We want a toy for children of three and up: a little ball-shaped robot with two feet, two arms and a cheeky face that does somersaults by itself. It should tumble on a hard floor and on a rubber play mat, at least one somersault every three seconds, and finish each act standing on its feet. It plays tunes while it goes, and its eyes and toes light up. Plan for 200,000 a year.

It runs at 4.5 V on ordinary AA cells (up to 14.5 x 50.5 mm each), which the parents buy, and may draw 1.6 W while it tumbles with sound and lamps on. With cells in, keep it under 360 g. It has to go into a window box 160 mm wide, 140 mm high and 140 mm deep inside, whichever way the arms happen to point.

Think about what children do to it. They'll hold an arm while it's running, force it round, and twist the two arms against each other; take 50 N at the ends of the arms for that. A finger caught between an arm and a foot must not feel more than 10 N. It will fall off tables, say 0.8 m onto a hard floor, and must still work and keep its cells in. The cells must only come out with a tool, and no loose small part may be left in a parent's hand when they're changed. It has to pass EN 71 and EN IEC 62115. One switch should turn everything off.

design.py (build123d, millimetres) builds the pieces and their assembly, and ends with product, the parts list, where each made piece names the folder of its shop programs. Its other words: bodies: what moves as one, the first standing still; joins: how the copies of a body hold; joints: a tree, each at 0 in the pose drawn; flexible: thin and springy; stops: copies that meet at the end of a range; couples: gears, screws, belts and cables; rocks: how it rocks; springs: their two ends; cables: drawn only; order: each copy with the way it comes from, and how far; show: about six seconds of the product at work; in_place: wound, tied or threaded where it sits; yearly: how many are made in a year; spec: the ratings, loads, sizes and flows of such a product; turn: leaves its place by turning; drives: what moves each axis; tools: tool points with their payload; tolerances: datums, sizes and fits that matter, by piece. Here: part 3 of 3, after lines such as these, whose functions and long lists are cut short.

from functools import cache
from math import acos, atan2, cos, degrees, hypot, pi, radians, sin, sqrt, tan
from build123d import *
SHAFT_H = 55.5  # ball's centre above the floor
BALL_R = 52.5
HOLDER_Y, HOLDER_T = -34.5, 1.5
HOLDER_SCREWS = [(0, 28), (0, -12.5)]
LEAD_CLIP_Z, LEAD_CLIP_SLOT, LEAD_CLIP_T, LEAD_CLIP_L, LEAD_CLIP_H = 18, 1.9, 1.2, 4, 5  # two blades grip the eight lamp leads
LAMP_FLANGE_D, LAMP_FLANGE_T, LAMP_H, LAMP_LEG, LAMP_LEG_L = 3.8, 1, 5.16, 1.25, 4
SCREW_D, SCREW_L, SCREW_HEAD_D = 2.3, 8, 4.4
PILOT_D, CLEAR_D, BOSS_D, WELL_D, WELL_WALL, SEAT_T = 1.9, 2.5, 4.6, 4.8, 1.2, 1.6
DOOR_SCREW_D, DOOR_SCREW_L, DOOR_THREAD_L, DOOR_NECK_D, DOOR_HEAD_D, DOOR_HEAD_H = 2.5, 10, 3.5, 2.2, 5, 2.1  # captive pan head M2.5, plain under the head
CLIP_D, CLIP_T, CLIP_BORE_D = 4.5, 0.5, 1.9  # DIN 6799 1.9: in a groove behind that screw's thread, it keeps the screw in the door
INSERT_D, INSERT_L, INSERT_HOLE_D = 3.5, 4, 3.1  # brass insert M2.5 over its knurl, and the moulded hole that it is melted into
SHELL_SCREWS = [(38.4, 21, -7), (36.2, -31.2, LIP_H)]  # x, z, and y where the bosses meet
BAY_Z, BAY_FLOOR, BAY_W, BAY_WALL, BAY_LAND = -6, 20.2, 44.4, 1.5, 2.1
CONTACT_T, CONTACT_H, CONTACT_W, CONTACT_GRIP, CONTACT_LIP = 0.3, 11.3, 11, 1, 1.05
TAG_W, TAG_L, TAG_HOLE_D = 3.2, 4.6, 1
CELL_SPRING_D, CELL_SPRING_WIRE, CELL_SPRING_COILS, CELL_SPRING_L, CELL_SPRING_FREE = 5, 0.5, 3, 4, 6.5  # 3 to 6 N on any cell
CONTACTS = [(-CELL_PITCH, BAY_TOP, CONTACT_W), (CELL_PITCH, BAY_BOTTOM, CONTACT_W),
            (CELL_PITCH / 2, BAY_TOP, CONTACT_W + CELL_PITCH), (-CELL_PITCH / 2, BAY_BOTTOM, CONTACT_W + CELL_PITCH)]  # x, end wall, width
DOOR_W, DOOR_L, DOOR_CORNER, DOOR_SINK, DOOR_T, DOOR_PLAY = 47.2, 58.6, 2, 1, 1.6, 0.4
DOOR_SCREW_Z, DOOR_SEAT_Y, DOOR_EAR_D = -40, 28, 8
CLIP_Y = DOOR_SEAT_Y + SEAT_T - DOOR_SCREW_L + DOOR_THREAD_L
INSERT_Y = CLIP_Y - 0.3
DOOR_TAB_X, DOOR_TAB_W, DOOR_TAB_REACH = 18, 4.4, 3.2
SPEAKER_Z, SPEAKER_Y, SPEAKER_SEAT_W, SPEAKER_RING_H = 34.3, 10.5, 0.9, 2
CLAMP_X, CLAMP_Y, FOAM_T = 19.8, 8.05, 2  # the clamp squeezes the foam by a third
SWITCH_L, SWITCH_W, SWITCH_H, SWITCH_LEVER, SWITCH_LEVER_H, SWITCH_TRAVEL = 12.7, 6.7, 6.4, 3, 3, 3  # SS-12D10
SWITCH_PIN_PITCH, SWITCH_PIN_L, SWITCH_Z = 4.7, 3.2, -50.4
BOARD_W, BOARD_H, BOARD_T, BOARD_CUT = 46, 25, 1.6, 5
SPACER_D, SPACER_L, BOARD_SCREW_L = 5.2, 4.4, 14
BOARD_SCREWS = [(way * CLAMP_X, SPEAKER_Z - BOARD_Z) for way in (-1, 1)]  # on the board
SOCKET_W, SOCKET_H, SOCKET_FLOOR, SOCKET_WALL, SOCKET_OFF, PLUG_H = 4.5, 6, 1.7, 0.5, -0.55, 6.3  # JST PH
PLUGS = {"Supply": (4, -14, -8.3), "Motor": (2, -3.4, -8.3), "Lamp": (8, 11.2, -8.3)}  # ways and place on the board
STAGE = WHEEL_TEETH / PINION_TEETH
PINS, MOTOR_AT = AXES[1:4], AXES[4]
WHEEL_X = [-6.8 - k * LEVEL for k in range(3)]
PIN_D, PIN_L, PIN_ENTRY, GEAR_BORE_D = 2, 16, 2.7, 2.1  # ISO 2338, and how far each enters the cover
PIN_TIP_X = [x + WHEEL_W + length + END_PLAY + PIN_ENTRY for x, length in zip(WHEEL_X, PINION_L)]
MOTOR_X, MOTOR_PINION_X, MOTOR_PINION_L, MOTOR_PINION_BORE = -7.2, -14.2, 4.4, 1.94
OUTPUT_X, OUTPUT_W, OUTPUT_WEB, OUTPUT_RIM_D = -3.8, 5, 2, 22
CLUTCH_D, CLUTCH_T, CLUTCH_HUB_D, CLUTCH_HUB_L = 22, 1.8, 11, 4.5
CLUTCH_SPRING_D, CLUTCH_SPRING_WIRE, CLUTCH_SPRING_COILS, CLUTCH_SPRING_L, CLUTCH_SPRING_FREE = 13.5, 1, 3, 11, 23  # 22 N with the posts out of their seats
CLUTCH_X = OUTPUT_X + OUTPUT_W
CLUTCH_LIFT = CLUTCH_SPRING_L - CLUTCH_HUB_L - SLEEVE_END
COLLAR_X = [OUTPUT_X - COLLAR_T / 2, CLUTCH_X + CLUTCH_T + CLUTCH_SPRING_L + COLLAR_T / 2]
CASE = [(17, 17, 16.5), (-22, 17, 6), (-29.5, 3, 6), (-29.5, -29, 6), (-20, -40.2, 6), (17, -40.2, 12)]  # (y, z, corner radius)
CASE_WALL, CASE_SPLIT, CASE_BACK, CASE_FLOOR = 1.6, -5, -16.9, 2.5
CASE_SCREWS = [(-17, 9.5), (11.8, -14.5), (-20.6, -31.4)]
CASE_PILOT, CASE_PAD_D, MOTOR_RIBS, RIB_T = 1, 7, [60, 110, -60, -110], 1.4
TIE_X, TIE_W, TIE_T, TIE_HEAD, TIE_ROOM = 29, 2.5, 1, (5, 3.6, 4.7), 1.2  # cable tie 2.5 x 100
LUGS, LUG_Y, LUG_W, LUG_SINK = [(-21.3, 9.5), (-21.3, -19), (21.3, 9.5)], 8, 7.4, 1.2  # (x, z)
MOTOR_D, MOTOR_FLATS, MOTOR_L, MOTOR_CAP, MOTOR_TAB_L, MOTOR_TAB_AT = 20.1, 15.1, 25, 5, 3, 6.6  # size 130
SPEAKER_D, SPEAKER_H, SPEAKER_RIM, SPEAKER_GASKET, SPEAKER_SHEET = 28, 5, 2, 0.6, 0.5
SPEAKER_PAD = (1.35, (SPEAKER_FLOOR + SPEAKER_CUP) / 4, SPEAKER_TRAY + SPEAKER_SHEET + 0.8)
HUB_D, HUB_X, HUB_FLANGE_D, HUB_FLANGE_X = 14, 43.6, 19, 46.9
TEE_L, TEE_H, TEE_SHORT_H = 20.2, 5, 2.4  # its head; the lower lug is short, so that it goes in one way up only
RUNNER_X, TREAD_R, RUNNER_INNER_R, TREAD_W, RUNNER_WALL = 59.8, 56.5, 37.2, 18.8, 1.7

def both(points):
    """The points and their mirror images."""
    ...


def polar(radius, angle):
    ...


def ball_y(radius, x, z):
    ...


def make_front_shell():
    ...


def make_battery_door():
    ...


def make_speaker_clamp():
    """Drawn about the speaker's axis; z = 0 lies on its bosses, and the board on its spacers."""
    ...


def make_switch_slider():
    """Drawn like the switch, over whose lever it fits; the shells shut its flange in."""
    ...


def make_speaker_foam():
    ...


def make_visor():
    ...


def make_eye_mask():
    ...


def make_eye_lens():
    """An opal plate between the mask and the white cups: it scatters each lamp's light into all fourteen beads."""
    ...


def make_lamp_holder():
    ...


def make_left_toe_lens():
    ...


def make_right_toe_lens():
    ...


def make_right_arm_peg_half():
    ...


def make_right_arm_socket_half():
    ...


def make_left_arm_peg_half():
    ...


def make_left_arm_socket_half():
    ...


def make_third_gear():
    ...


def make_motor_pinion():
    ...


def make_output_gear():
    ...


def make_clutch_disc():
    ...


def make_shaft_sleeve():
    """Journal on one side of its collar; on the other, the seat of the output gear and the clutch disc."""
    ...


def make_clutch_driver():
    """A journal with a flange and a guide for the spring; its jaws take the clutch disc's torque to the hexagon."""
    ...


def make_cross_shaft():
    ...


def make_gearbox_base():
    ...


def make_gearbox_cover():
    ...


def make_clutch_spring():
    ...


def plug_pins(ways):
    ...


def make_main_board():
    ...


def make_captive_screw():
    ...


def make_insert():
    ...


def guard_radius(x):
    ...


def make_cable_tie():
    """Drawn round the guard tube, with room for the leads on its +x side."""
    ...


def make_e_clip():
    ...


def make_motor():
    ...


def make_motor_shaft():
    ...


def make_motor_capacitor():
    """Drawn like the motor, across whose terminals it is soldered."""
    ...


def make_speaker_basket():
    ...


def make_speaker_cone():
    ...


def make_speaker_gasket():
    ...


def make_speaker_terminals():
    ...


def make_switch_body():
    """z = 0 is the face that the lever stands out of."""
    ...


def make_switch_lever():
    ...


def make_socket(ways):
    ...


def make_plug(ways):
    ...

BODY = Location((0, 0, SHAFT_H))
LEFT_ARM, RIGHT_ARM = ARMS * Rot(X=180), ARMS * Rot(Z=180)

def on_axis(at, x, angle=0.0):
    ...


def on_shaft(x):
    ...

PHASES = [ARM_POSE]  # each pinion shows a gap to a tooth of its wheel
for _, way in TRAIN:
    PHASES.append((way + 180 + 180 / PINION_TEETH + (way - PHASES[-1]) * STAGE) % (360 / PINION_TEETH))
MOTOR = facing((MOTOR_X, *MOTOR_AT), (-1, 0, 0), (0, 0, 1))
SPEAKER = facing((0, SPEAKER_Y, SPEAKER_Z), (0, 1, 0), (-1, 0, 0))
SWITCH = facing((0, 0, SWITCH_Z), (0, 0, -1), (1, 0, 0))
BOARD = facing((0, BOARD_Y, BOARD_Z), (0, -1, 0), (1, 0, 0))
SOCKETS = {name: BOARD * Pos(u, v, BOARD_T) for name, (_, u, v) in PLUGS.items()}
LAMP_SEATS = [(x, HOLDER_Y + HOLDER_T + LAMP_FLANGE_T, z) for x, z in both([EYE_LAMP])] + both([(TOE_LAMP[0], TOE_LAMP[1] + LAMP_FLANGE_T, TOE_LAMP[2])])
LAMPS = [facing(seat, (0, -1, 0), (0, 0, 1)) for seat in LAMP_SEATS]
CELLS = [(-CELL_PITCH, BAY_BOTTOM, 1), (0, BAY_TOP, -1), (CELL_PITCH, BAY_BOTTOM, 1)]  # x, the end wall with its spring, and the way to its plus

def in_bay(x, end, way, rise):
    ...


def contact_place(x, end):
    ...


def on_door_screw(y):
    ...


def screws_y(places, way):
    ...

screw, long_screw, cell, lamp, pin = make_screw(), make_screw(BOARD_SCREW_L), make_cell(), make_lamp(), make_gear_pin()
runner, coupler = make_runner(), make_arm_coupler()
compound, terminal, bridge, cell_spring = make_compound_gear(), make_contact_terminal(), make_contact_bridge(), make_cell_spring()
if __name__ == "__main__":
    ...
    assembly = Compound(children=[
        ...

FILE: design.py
        BODY * make_front_shell(),  # Front shell-1
        BODY * make_battery_door(),  # Battery door-1
        BODY * make_visor(),  # Visor-1
        BODY * make_eye_mask(),  # Eye mask-1
        BODY * make_eye_lens(),  # Eye lens-1
        BODY * make_lamp_holder(),  # Lamp holder-1
        BODY * make_left_toe_lens(),  # Left toe lens-1
        BODY * make_right_toe_lens(),  # Right toe lens-1
        LEFT_ARM * make_left_arm_peg_half(),  # Left arm peg half-1
        LEFT_ARM * make_left_arm_socket_half(),  # Left arm socket half-1
        RIGHT_ARM * make_right_arm_peg_half(),  # Right arm peg half-1
        RIGHT_ARM * make_right_arm_socket_half(),  # Right arm socket half-1
        *[RIGHT_ARM * Pos(X=x) * runner for x in (-RUNNER_X, RUNNER_X)],  # Runner
        BODY * make_gearbox_base(),  # Gearbox base-1
        BODY * make_gearbox_cover(),  # Gearbox cover-1
        MOTOR * make_motor(),  # Motor-1
        MOTOR * make_motor_shaft(),  # Motor shaft-1
        MOTOR * make_motor_capacitor(),  # Motor capacitor-1
        on_axis(MOTOR_AT, MOTOR_PINION_X, PHASES[4]) * make_motor_pinion(),  # Motor pinion-1
        *[on_axis(PINS[k], WHEEL_X[k], PHASES[k + 1]) * compound for k in (2, 1)],  # Compound gear
        on_axis(PINS[0], WHEEL_X[0], PHASES[1]) * make_third_gear(),  # Third gear-1
        *[on_axis(PINS[k], PIN_TIP_X[k] - PIN_L) * pin for k in (2, 1, 0)],  # Gear pin
        on_shaft(0) * make_cross_shaft(),  # Cross shaft-1
        on_shaft(OUTPUT_X) * make_output_gear(),  # Output gear-1
        on_shaft(CLUTCH_X) * make_clutch_disc(),  # Clutch disc-1
        on_shaft(CLUTCH_X + CLUTCH_T) * make_clutch_spring(),  # Clutch spring-1
        on_shaft(COLLAR_X[0]) * make_shaft_sleeve(),  # Shaft sleeve-1
        on_shaft(COLLAR_X[1]) * make_clutch_driver(),  # Clutch driver-1
        *[on_shaft(0) * Rot(Y=turn) * Pos(Z=HUB_X) * coupler for turn in (0, 180)],  # Arm coupler
        *[contact_place(x, end) * terminal for x, end, _ in CONTACTS[:2]],  # Contact terminal
        *[contact_place(x, end) * bridge for x, end, _ in CONTACTS[2:]],  # Contact bridge
        *[in_bay(*at, CONTACT_T) * cell_spring for at in CELLS],  # Cell spring
        *[in_bay(*at, CONTACT_T + CELL_SPRING_L) * cell for at in CELLS],  # Cell
        SPEAKER * make_speaker_basket(),  # Speaker basket-1
        SPEAKER * make_speaker_cone(),  # Speaker cone-1
        SPEAKER * make_speaker_gasket(),  # Speaker gasket-1
        SPEAKER * make_speaker_terminals(),  # Speaker terminals-1
        SPEAKER * Pos(Z=CLAMP_Y - SPEAKER_Y) * make_speaker_clamp(),  # Speaker clamp-1
        SPEAKER * Pos(Z=-SPEAKER_GASKET - SPEAKER_SHEET - FOAM_T) * make_speaker_foam(),  # Speaker foam-1
        SWITCH * make_switch_body(),  # Switch body-1
        SWITCH * make_switch_lever(),  # Switch lever-1
        SWITCH * Pos(X=-SWITCH_TRAVEL / 2) * make_switch_slider(),  # Switch slider-1
        BOARD * make_main_board(),  # Main board-1
        SOCKETS["Supply"] * make_socket(PLUGS["Supply"][0]),  # Supply socket-1
        SOCKETS["Motor"] * make_socket(PLUGS["Motor"][0]),  # Drive socket-1
        SOCKETS["Lamp"] * make_socket(PLUGS["Lamp"][0]),  # Harness socket-1
        SOCKETS["Supply"] * make_plug(PLUGS["Supply"][0]),  # Supply plug-1
        SOCKETS["Motor"] * make_plug(PLUGS["Motor"][0]),  # Drive plug-1
        SOCKETS["Lamp"] * make_plug(PLUGS["Lamp"][0]),  # Harness plug-1
        on_axis((0, 0), TIE_X, 180) * make_cable_tie(),  # Cable tie-1
        *[place * lamp for place in LAMPS[:2]],  # Eye LED
        LAMPS[2] * lamp,  # Green toe LED-1
        LAMPS[3] * lamp,  # Red toe LED-1
        *[place * screw for place in screws_y([((x, z), y + SEAT_T) for x, z, y in both(SHELL_SCREWS)], 1)],  # Shell screw
        on_door_screw(DOOR_SEAT_Y + SEAT_T) * make_captive_screw(),  # Door screw-1
        on_door_screw(CLIP_Y) * make_e_clip(),  # Door clip-1
        on_door_screw(INSERT_Y) * make_insert(),  # Door insert-1
        *[place * screw for place in screws_y([(at, HOLDER_Y + HOLDER_T) for at in HOLDER_SCREWS], 1)],  # Holder screw
        *[BOARD * Pos(*at, BOARD_T) * long_screw for at in BOARD_SCREWS],  # Board screw
        *[place * screw for place in screws_y([(at, LUG_Y) for at in LUGS], -1)],  # Mounting screw
        *[on_axis(at, CASE_FLOOR + CASE_WALL + CASE_PILOT) * screw for at in CASE_SCREWS],  # Gearbox screw
    ])


# ---------------------------------------------------------------- product

WHITE, NAVY, TINT, SMOKE = "#f3efe9 plastic", "#16336c plastic", "#04180e clear", "#04180e translucent plastic"
MOTOR_NAME = "small brushed DC motor 130, 6 V, 12500 rpm"
SPEAKER_NAME = "small loudspeaker 28 x 5, 8 ohm, 0.5 W"
SWITCH_NAME = "slide switch SS-12D10 SPDT, 12.7 x 6.7, 2 A 30 V"
WIRE_D, LEAD_PITCH = 0.9, 1.1  # 28 AWG, PVC
LEAD_FOLDS = [(9, -12, 26), (6, -12, 39), (4, -15, 42.5), (3, -18, 39), (2, -18, 25), (1, -21, 21.5), (0, -24, 25), (0, -24, 34), (0, -26.8, 37.5), (0, -29.6, 34), (0, -29.6, 27)]  # middle of the lamp leads


def made(folder, material, finish):
    return {"folder": folder, "material": material, "finish": finish}


def copies(name, count):
    return [f"{name}-{k + 1}" for k in range(count)]


def spot(place, *point):
    """A point of a placed piece, about the ball's centre."""
    return tuple((BODY.inverse() * place * Pos(*point)).position)

def wire(colour, *points):
    """A lead through points about the ball's centre."""
    points = [Vector(p) + BODY.position for p in points]
    steps = [(b - a).normalized() for a, b in zip(points, points[1:])]
    ways = [(a + b).normalized() for a, b in zip(steps[:1] + steps, steps + steps[-1:])]
    return {"d": WIRE_D, "finish": f"{colour} plastic", "through": [["body", [round(v, 2) for v in p], [round(v, 3) for v in w]] for p, w in zip(points, ways)]}


def plugged(name, way, rise=4.0):
    """Where a lead leaves its plug, and a point straight above."""
    x = plug_pins(PLUGS[name][0])[way - 1]
    return [spot(SOCKETS[name], x, SOCKET_OFF, SOCKET_FLOOR + PLUG_H + up) for up in (0, rise)]


def lamp_leads():
    """Two leads to each lamp. Side by side they lie in two folds over the gearbox, which let the shells part by 60 mm; the holder's clip grips them, and they fan out."""
    leads = []
    for k, (place, (x, _, z)) in enumerate(zip(LAMPS, LAMP_SEATS)):
        hand = 1 if x > 0 else -1
        for leg, colour in ((0, "yellow"), (1, "black")):
            way = [3, 5, 1, 7][k] + leg
            start, above = plugged("Lamp", way, 2)
            lane, layer = (way - 4.5) * LEAD_PITCH, leg + (2 if z > 0 else 0)
            folds = [(lane + drift, y, height) for drift, y, height in LEAD_FOLDS]
            y = HOLDER_Y + HOLDER_T + (layer + 0.6) * LEAD_PITCH
            clip = [(hand * LEAD_CLIP_SLOT / 4, y, LEAD_CLIP_Z + up * (LEAD_CLIP_L / 2 + 1)) for up in (1, 0, -1)]
            foot, behind = [spot(place, LAMP_LEG * (1 - 2 * leg), 0, -LAMP_LEG_L - more) for more in (0, 2.5)]
            if z > 0:
                run = [(hand * 4, y + 0.5, 11.5 - leg), (hand * 9, foot[1], foot[2] - 2), (foot[0] - hand * 3, foot[1], foot[2])]
            else:
                run = [(hand * 4, y, 10), (hand * 20, y + 2.5, 4), (hand * 25.5, y + 7, -18), (x, y + 15, foot[2] + 5), behind]
            leads.append(wire(colour, start, above, *folds, *clip, *run, foot))
    return leads


def tied(k):
    """The k-th lead from the board to cells, motor and switch: over the gearbox, then along the guard tube, under the tie, and down."""
    step, low = LEAD_PITCH * k, CASE[0][1] + 1.3
    start, above = plugged(*[("Supply", 2), ("Motor", 2), ("Motor", 1), ("Supply", 1)][k], 2 + step)
    y, z = polar(guard_radius(TIE_X) + LEAD_PITCH / 2, 165 + 10 * k)
    lane, out = -11.5 - step, TIE_X + 6.5 - step
    over = [(above[0] + 3, lane, low + 1), (above[0] + 7, lane, low), (15, lane, low - 0.5), (24 - step, lane + 2, 11)]
    return [start, above, *over, (TIE_X - 3.5 - step / 2, y - 1, z + 1.5), *[(TIE_X + x, y, z) for x in (-1.5, 0, 1.5)], (out - 0.5, y - 0.8, z - 3.5 + step / 2), (out, -7, -11)]


def power_leads():
    tags = [(x, BAY_FLOOR - TAG_L + TAG_HOLE_D, end + (CONTACT_T if end < 0 else -CONTACT_T) / 2) for x, end, _ in CONTACTS[:2]]
    pins = [spot(SWITCH, x, 0, -SWITCH_H - SWITCH_PIN_L + 0.6) for x in (-SWITCH_PIN_PITCH, 0)]
    tabs = [spot(MOTOR, x, 0, 0.5 - MOTOR_L - MOTOR_TAB_L) for x in (MOTOR_TAB_AT, -MOTOR_TAB_AT)]
    pads = [spot(SPEAKER, x, -SPEAKER_PAD[1], -SPEAKER_PAD[2]) for x in (-SPEAKER_PAD[0], SPEAKER_PAD[0])]
    low = pins[0][2]
    return [
        wire("red", tags[0], (-16, 12.5, 21), (-23, 11, 19), (-29, 11, 10), (-29, 8, -28), (-21, 2, low + 0.5), (-10, 0, low), pins[0]),
        wire("red", *tied(3), (29, -7, -22), (26, -4.7, -34), (18, -3, low), (9, -2.5, low), (3, -2, low), pins[1]),
        wire("black", *tied(0), (34, 0, -17), (29, 9, -24), (25, 14, -31), (19.5, 15.4, tags[1][2]), tags[1]),
        *[wire("blue", *tied(1 + k), (30 - 2 * k, -2, tab[2] + 3 + 4 * k), (tab[0] + 2, 3, tab[2]), tab) for k, tab in enumerate(tabs)],
        *[wire("white", *plugged("Supply", 3 + k, 2 + k), (-17, -12 - k, 25 + k), (-24, -8 - k, 26 + k), (-26, -1, 25 + k), (-21, 4.3, 24 + k), (-9, 4.3, 24 + k), (pad[0] - 2, 4.6, 24 + 1.5 * k), pad)
          for k, pad in enumerate(pads[::-1])],
    ]


def hinge(name, at, x=0.0):
    return {"name": name, "type": "hinge", "on": "body", "moves": name, "at": [x, at[0], at[1] + SHAFT_H], "axis": [1, 0, 0]}


def put(names, way, travel):
    return {"put": [names] if isinstance(names, str) else names, "from": list(way), "travel": travel}


X, BACK, AHEAD, MINUS_X = (1, 0, 0), (0, 1, 0), (0, -1, 0), (-1, 0, 0)


def arm_steps(k, side):
    """The runner's head drops into the socket half, and the peg half shuts over it."""
    frame = Plane(RIGHT_ARM)
    up, out, back = [[round(v, 3) for v in move] for move in (frame.z_dir * (TEE_L / 2 + 1), frame.y_dir * 30, frame.y_dir * -50)]
    return {"group": f"arm {k}", "steps": [{"put": [f"{side} arm socket half-1"]}, {"put": [f"Runner-{k}"], "path": [up, out]}, {"put": [f"{side} arm peg half-1"], "path": [up, back]}]}


def contact_steps(name, plate, spring_copy, way):
    return [{"group": name, "steps": [{"put": [plate]}, put(spring_copy, (0, 0, way), 8)]}, put(f"@{name}", BACK, 40)]


SOMERSAULT = [(15, 0, 0.15), (70, -24, 0.3), (130, -124, 0.3), (215, -200, 0.45), (305, -295, 0.45), (365, -314, 0.3), (500, -500, 0.7)]  # arms, body, seconds
STAND_UP = [(195, -420, 1.4), (125, -400, 0.5), (100, -360, 0.3)]  # in reverse, the runners lever it up over its heels
# The clutch is greased with the gears. It slips at 0.13 to 0.22 N m (friction 0.05 to 0.2), above the 0.11 of tumbling on a rubber mat and under the 0.27 of a stall on fresh cells.
# Run dry, PA6 with PTFE on acetal at a friction of up to 0.25, it passes less than 0.3, which a caught finger and the teeth bear; plain PA6 would pass up to 0.55.
SLIP_TORQUE, FORCED_TORQUE = 0.18, 0.3
DOOR_PIVOT_Z = BAY_Z + DOOR_L / 2 + DOOR_TAB_REACH  # level with the tips of its tabs
SIDES = ["Left", "Right"]
ARM_HALVES = [f"{side} arm {half} half" for side in SIDES for half in ("peg", "socket")]
SPEAKER_PARTS = ["Speaker basket-1", "Speaker cone-1", "Speaker gasket-1", "Speaker terminals-1"]
LAMP_COPIES = ["Eye LED-1", "Eye LED-2", "Green toe LED-1", "Red toe LED-1"]
CONNECTORS = {"Supply": "Supply", "Drive": "Motor", "Harness": "Lamp"}

product = {
    "name": "Tumbling toy robot",
    "yearly": 200000,
    "pieces": {
        "Rear shell": made("rear_shell", "ABS", WHITE),
        "Front shell": made("front_shell", "ABS", WHITE),
        "Battery door": made("battery_door", "ABS", WHITE),
        "Visor": made("visor", "PC", TINT),
        "Eye mask": made("eye_mask", "ABS", "black plastic"),
        "Eye lens": made("eye_lens", "PS", "white translucent plastic"),
        "Lamp holder": made("lamp_holder", "ABS", WHITE),
        "Left toe lens": made("left_toe_lens", "PC", SMOKE),
        "Right toe lens": made("right_toe_lens", "PC", SMOKE),
        **{name: made(name.lower().replace(" ", "_"), "ABS", NAVY) for name in ARM_HALVES},
        "Runner": made("runner", "ABS", NAVY),
        "Gearbox base": made("gearbox_base", "ABS", "#d8d2c0 plastic"),
        "Gearbox cover": made("gearbox_cover", "ABS", "#d8d2c0 plastic"),
        "Motor pinion": made("motor_pinion", "acetal (POM)", "white plastic"),
        "Compound gear": made("compound_gear", "acetal (POM)", "white plastic"),
        "Third gear": made("third_gear", "acetal (POM)", "white plastic"),
        "Output gear": made("output_gear", "acetal (POM)", "white plastic"),
        "Clutch disc": made("clutch_disc", "PA6 with 20% PTFE", "white plastic"),
        "Shaft sleeve": made("shaft_sleeve", "acetal (POM)", "white plastic"),
        "Clutch driver": made("clutch_driver", "acetal (POM)", "white plastic"),
        "Arm coupler": made("arm_coupler", "acetal (POM)", "white plastic"),
        "Cross shaft": made("cross_shaft", "cold-heading steel C10C", "zinc steel"),
        "Clutch spring": made("clutch_spring", "spring steel", "steel"),
        "Cell spring": made("cell_spring", "spring steel", "nickel"),
        "Contact terminal": made("contact_terminal", "brass C260", "nickel"),
        "Contact bridge": made("contact_bridge", "brass C260", "nickel"),
        "Speaker clamp": made("speaker_clamp", "ABS", WHITE),
        "Switch slider": made("switch_slider", "ABS", WHITE),
        "Speaker foam": made("speaker_foam", "foam", "black"),
        "Main board": made("main_board", "FR4", "green"),
        "Motor": {"bought": MOTOR_NAME, "material": "steel", "finish": "zinc steel", "grams": 16.6},
        "Motor shaft": {"bought": MOTOR_NAME, "material": "steel", "finish": "steel", "grams": 0.27},
        "Motor capacitor": {"bought": "ceramic suppression capacitor 100 nF 50 V, leaded", "material": "ceramic", "finish": "#c98a2b plastic", "grams": 0.15},
        "Gear pin": {"bought": f"ISO2338 {PIN_D}x{PIN_L}"},
        "Cell": {"bought": "CELL AA", "grams": 23},  # the toy is sold without them
        "Cable tie": {"bought": "cable tie 2.5 x 100, nylon, 80 N", "material": "pa66", "finish": "natural white nylon", "grams": 0.3, "flexible": True},
        "Speaker basket": {"bought": SPEAKER_NAME, "material": "zinc steel", "finish": "zinc steel", "grams": 5.2},
        "Speaker cone": {"bought": SPEAKER_NAME, "material": "paper or polyester film", "finish": "black", "grams": 0.16, "flexible": True},
        "Speaker gasket": {"bought": SPEAKER_NAME, "material": "grey board", "finish": "grey", "grams": 0.08},
        "Speaker terminals": {"bought": SPEAKER_NAME, "material": "epoxy board with solder pads", "finish": "green", "grams": 0.03},
        "Switch body": {"bought": SWITCH_NAME, "material": "zinc steel", "finish": "zinc steel", "grams": 1.2},
        "Switch lever": {"bought": SWITCH_NAME, "material": "pom", "finish": "black plastic", "grams": 0.06},
        **{f"{name} socket": {"bought": f"JST PH header B{PLUGS[key][0]}B-PH-K, 2 A", "material": "PA6", "finish": "white plastic", "grams": 0.08 * PLUGS[key][0]} for name, key in CONNECTORS.items()},
        **{f"{name} plug": {"bought": f"JST PH plug PHR-{PLUGS[key][0]} with crimp contacts, 2 A", "material": "PA6", "finish": "white plastic", "grams": 0.06 * PLUGS[key][0]} for name, key in CONNECTORS.items()},
        "Eye LED": {"bought": "LED 3", "finish": "blue translucent plastic"},  # diffused
        "Green toe LED": {"bought": "LED 3", "finish": "green clear"},
        "Red toe LED": {"bought": "LED 3", "finish": "red clear"},
        **{f"{name} screw": {"bought": f"TAPPING {SCREW_D}x{SCREW_L}"} for name in ("Shell", "Holder", "Mounting", "Gearbox")},
        "Board screw": {"bought": f"TAPPING {SCREW_D}x{BOARD_SCREW_L}"},
        "Door screw": {"bought": f"captive pan-head screw M{DOOR_SCREW_D} x {DOOR_SCREW_L}, neck {DOOR_NECK_D}, grooved {CLIP_BORE_D}", "material": "steel", "finish": "zinc steel", "grams": 0.5,
                       "threads": [{"male": True, "d": DOOR_SCREW_D, "pitch": 0.45, "from": [0, 0, DOOR_THREAD_L - DOOR_SCREW_L], "to": [0, 0, -DOOR_SCREW_L]}]},
        "Door clip": {"bought": f"DIN6799 {CLIP_BORE_D}"},
        "Door insert": {"bought": f"INSERT M{DOOR_SCREW_D}x{INSERT_L}"},
    },
    "bodies": {
        "body": ["Rear shell-1"],
        "arms": ["Cross shaft-1", "Shaft sleeve-1", "Clutch driver-1", "Clutch spring-1", *copies("Arm coupler", 2), *[f"{name}-1" for name in ARM_HALVES], *copies("Runner", 2)],
        "clutch": ["Clutch disc-1"],
        "output gear": ["Output gear-1"],
        "third gear": ["Third gear-1"],
        "second gear": ["Compound gear-2"],
        "first gear": ["Compound gear-1"],
        "rotor": ["Motor shaft-1", "Motor pinion-1"],
        "switch": ["Switch lever-1", "Switch slider-1"],
    },
    "joins": [
        ["Motor pinion-1", "Motor shaft-1", "press"],
        ["Motor capacitor-1", "Motor-1", "solder"],
        *[[hub, "Cross shaft-1", "press"] for hub in ("Shaft sleeve-1", "Clutch driver-1", *copies("Arm coupler", 2))],
        *[[f"{side} arm peg half-1", f"{side} arm socket half-1", "glue"] for side in SIDES],
        *[[f"Runner-{k}", f"{side} arm {half} half-1", "glue"] for k, side in enumerate(SIDES, 1) for half in ("peg", "socket")],
        *[[name, "Front shell-1", "glue"] for name in ("Visor-1", "Left toe lens-1", "Right toe lens-1")],
        ["Door insert-1", "Rear shell-1", "press"],  # set with heat
        *[[led, seat, "glue"] for led, seat in zip(LAMP_COPIES, ("Lamp holder-1", "Lamp holder-1", "Left toe lens-1", "Right toe lens-1"))],
        *[[plate, "Rear shell-1", "press"] for plate in copies("Contact terminal", 2) + copies("Contact bridge", 2)],  # by their barbs
        *[[coil, plate, "solder"] for coil, plate in zip(copies("Cell spring", 3), ("Contact bridge-2", "Contact bridge-1", "Contact terminal-2"))],
        *[[f"{name} socket-1", "Main board-1", "solder"] for name in CONNECTORS],
        *[[f"{name} plug-1", f"{name} socket-1", "press"] for name in CONNECTORS],  # they hold by their friction lock and pull out by hand
        ["Cable tie-1", "Gearbox cover-1", "tie"],
    ],
    "joints": [
        hinge("arms", (0, 0)),
        # Under overload the disc's posts ride out of the output gear's seats, against the spring.
        {"name": "clutch", "type": "slide", "on": "arms", "moves": "clutch", "at": [CLUTCH_X, 0, SHAFT_H], "axis": [1, 0, 0], "range": [0, CLUTCH_LIFT]},
        hinge("output gear", (0, 0), OUTPUT_X),
        *[hinge(name, at, x) for name, at, x in zip(("third gear", "second gear", "first gear"), PINS, WHEEL_X)],
        hinge("rotor", MOTOR_AT, MOTOR_X),
        {"name": "switch", "type": "slide", "on": "body", "moves": "switch", "at": [0, 0, SHAFT_H + SWITCH_Z], "axis": [1, 0, 0], "range": [0, SWITCH_TRAVEL]},
    ],
    "stops": [{"joint": "clutch", "at": 0, "between": ["Clutch disc-1", "Output gear-1"]}, {"joint": "clutch", "at": CLUTCH_LIFT, "between": ["Clutch disc-1", "Clutch driver-1"]}],
    "couples": [
        {"follows": "output gear", "drive": "arms", "ratio": 1, "between": ["Output gear-1", "Clutch disc-1"]},  # the posts in their seats; they slip at SLIP_TORQUE
        {"follows": "third gear", "drive": "output gear", "ratio": -STAGE, "between": ["Third gear-1", "Output gear-1"]},
        {"follows": "second gear", "drive": "third gear", "ratio": -STAGE, "between": ["Compound gear-2", "Third gear-1"]},
        {"follows": "first gear", "drive": "second gear", "ratio": -STAGE, "between": ["Compound gear-1", "Compound gear-2"]},
        {"follows": "rotor", "drive": "first gear", "ratio": -STAGE, "between": ["Motor pinion-1", "Compound gear-1"]},
    ],
    "springs": [{"copy": "Clutch spring-1", "from": ["clutch", [CLUTCH_X + CLUTCH_T, 0, SHAFT_H]], "to": ["arms", [CLUTCH_X + CLUTCH_T + CLUTCH_SPRING_L, 0, SHAFT_H]]}],
    # 256 to 1 at 60%: the motor's 0.7 mN m at best efficiency gives 0.11 N m, and tumbling takes 0.05 to 0.11.
    # On fresh cells the arms tumble at 32 rpm and would stall at 0.27 N m; at 3.6 V, 25 rpm and 0.2 N m. The clutch slips first, unless it is dry or the cells are tired.
    "drives": [{"joint": "arms", "by": ["Motor-1", "Motor shaft-1"], "rated": 0.11, "peak": SLIP_TORQUE, "speed": 200, "brake": False}],
    "tools": [{"on": f"Runner-{k}", "at": [round(v, 1) for v in (arm * Pos(RUNNER_X, TREAD_R, 0)).position], "payload_kg": 0} for k, arm in ((1, LEFT_ARM), (2, RIGHT_ARM))],
    # One rail: three AA cells in series, 4.5 V, 0.35 A while tumbling and 0.85 A with the motor stalled. Plus runs through the slide switch, which is the stop,
    # to supply plug pin 1 and the board's resettable fuse of 0.5 A; minus to pin 2. The speaker hangs on pins 3 and 4 (transistor Q1).
    # The motor hangs on the drive plug (bridge U2); the four LEDs on the harness plug, 10 mA each from U1. There is no brake or encoder.
    # A blocked arm clicks round at a mean of 0.3 A at most. U1 reads the motor's current across R7: should a dry clutch or tired cells let it stall, a second above 0.35 A ends the run.
    # It is flashed through its test pads with the tunes and runs; the listing is not part of this design.
    "cables": power_leads() + lamp_leads(),
    "order": [
        {"put": ["Rear shell-1"]},
        put("Door insert-1", BACK, 30),
        put("Contact terminal-1", BACK, 40),
        *contact_steps("minus terminal", "Contact terminal-2", "Cell spring-3", 1),
        *contact_steps("upper bridge", "Contact bridge-1", "Cell spring-2", -1),
        *contact_steps("lower bridge", "Contact bridge-2", "Cell spring-1", 1),
        put(SPEAKER_PARTS, AHEAD, 30),
        put("Speaker foam-1", AHEAD, 30),
        put("Speaker clamp-1", AHEAD, 30),
        {"group": "board", "steps": [{"put": ["Main board-1"]}, put([f"{name} socket-1" for name in CONNECTORS], AHEAD, 10)]},
        put("@board", AHEAD, 30),
        put(copies("Board screw", 2), AHEAD, 30),
        {"group": "switch", "steps": [{"put": ["Switch body-1", "Switch lever-1"]}, put("Switch slider-1", (0, 0, -1), 8)]},
        put("@switch", AHEAD, 20),
        {"group": "drive", "steps": [
            {"put": ["Gearbox base-1"]},
            put(copies("Gear pin", 3), X, 30),
            put("Compound gear-1", X, 30),
            put("Compound gear-2", X, 30),
            put("Third gear-1", X, 30),
            {"group": "motor", "steps": [{"put": ["Motor-1", "Motor shaft-1"]}, put("Motor pinion-1", MINUS_X, 10), put("Motor capacitor-1", X, 10)]},
            put("@motor", X, 30),
            {"group": "shaft", "steps": [
                {"put": ["Cross shaft-1"]},
                *[put(name, X, 70) for name in ("Shaft sleeve-1", "Output gear-1", "Clutch disc-1", "Clutch spring-1", "Clutch driver-1")],
            ]},
            put("@shaft", X, 70),  # teeth, pins, journals and the clutch's posts and jaws get silicone grease
            put("Gearbox cover-1", X, 70),
            put(copies("Gearbox screw", 3), X, 30),
            put("Arm coupler-1", X, 15),
            put("Arm coupler-2", MINUS_X, 15),
            arm_steps(1, "Left"),
            put("@arm 1", X, 20),
            arm_steps(2, "Right"),
            put("@arm 2", MINUS_X, 20),
        ]},
        put("@drive", AHEAD, 60),
        put(copies("Mounting screw", 3), AHEAD, 50),
        put(["Supply plug-1", "Drive plug-1"], AHEAD, 20),
        {"put": ["Cable tie-1"], "in_place": "tied"},
        {"group": "face", "steps": [
            {"put": ["Front shell-1"]},
            put(["Left toe lens-1", "Right toe lens-1"], BACK, 50),
            put("Visor-1", BACK, 60),
            put("Eye mask-1", BACK, 60),
            put("Eye lens-1", BACK, 60),
            put("Lamp holder-1", BACK, 60),
            put(copies("Holder screw", 2), BACK, 50),
            put(LAMP_COPIES, BACK, 50),
        ]},
        put("Harness plug-1", AHEAD, 20),  # with the face lying 60 mm in front, on its leads
        put("@face", AHEAD, 60),
        put(copies("Shell screw", 4), BACK, 60),
        put(copies("Cell", 3), BACK, 40),
        {"group": "door", "steps": [{"put": ["Battery door-1"]}, put("Door screw-1", BACK, 20), put("Door clip-1", X, 10)]},
        {**put("@door", BACK, 40), "turn": {"at": [0, ball_y(BALL_R, 0, DOOR_PIVOT_Z), SHAFT_H + DOOR_PIVOT_Z], "axis": [1, 0, 0], "angle": 30}},  # it swings shut with the screw drawn back
    ],
    # When the runners come down in front, the motor's reaction rolls the ball over backward, once for each turn of the arms and from any way that it lies.
    # A forward run never ends on the feet. So each act ends in reverse at 60% until the current has peaked and the runners point down, and then creeps forward at 30%.
    "rocks": {"axis": [1, 0, 0], "centre": [0, 0, SHAFT_H], "range": [-720, 0]},
    "show": [
        {"light": True, "seconds": 0.3},
        *[{"move": {"arms": arms, "rock": body}, "seconds": seconds, "steady": True} for arms, body, seconds in SOMERSAULT + STAND_UP],
        {"move": {"arms": 360}, "seconds": 1.6},
    ],
    "tolerances": {"Motor pinion": {"features": [{"at": [0, 0, MOTOR_PINION_L / 2], "d": MOTOR_PINION_BORE, "size": [-0.032, 0.032]}]}},  # at its widest it grips with ten times the motor's stall torque
    "spec": {
        "grams": 320,
        "volts": 4.5,
        "watts": 1.6,  # while tumbling, with sound and lamps
        "loads": [{"joint": "arms", "newton_metres": FORCED_TORQUE}],  # an arm forced round by hand, with the clutch run dry
    },
}
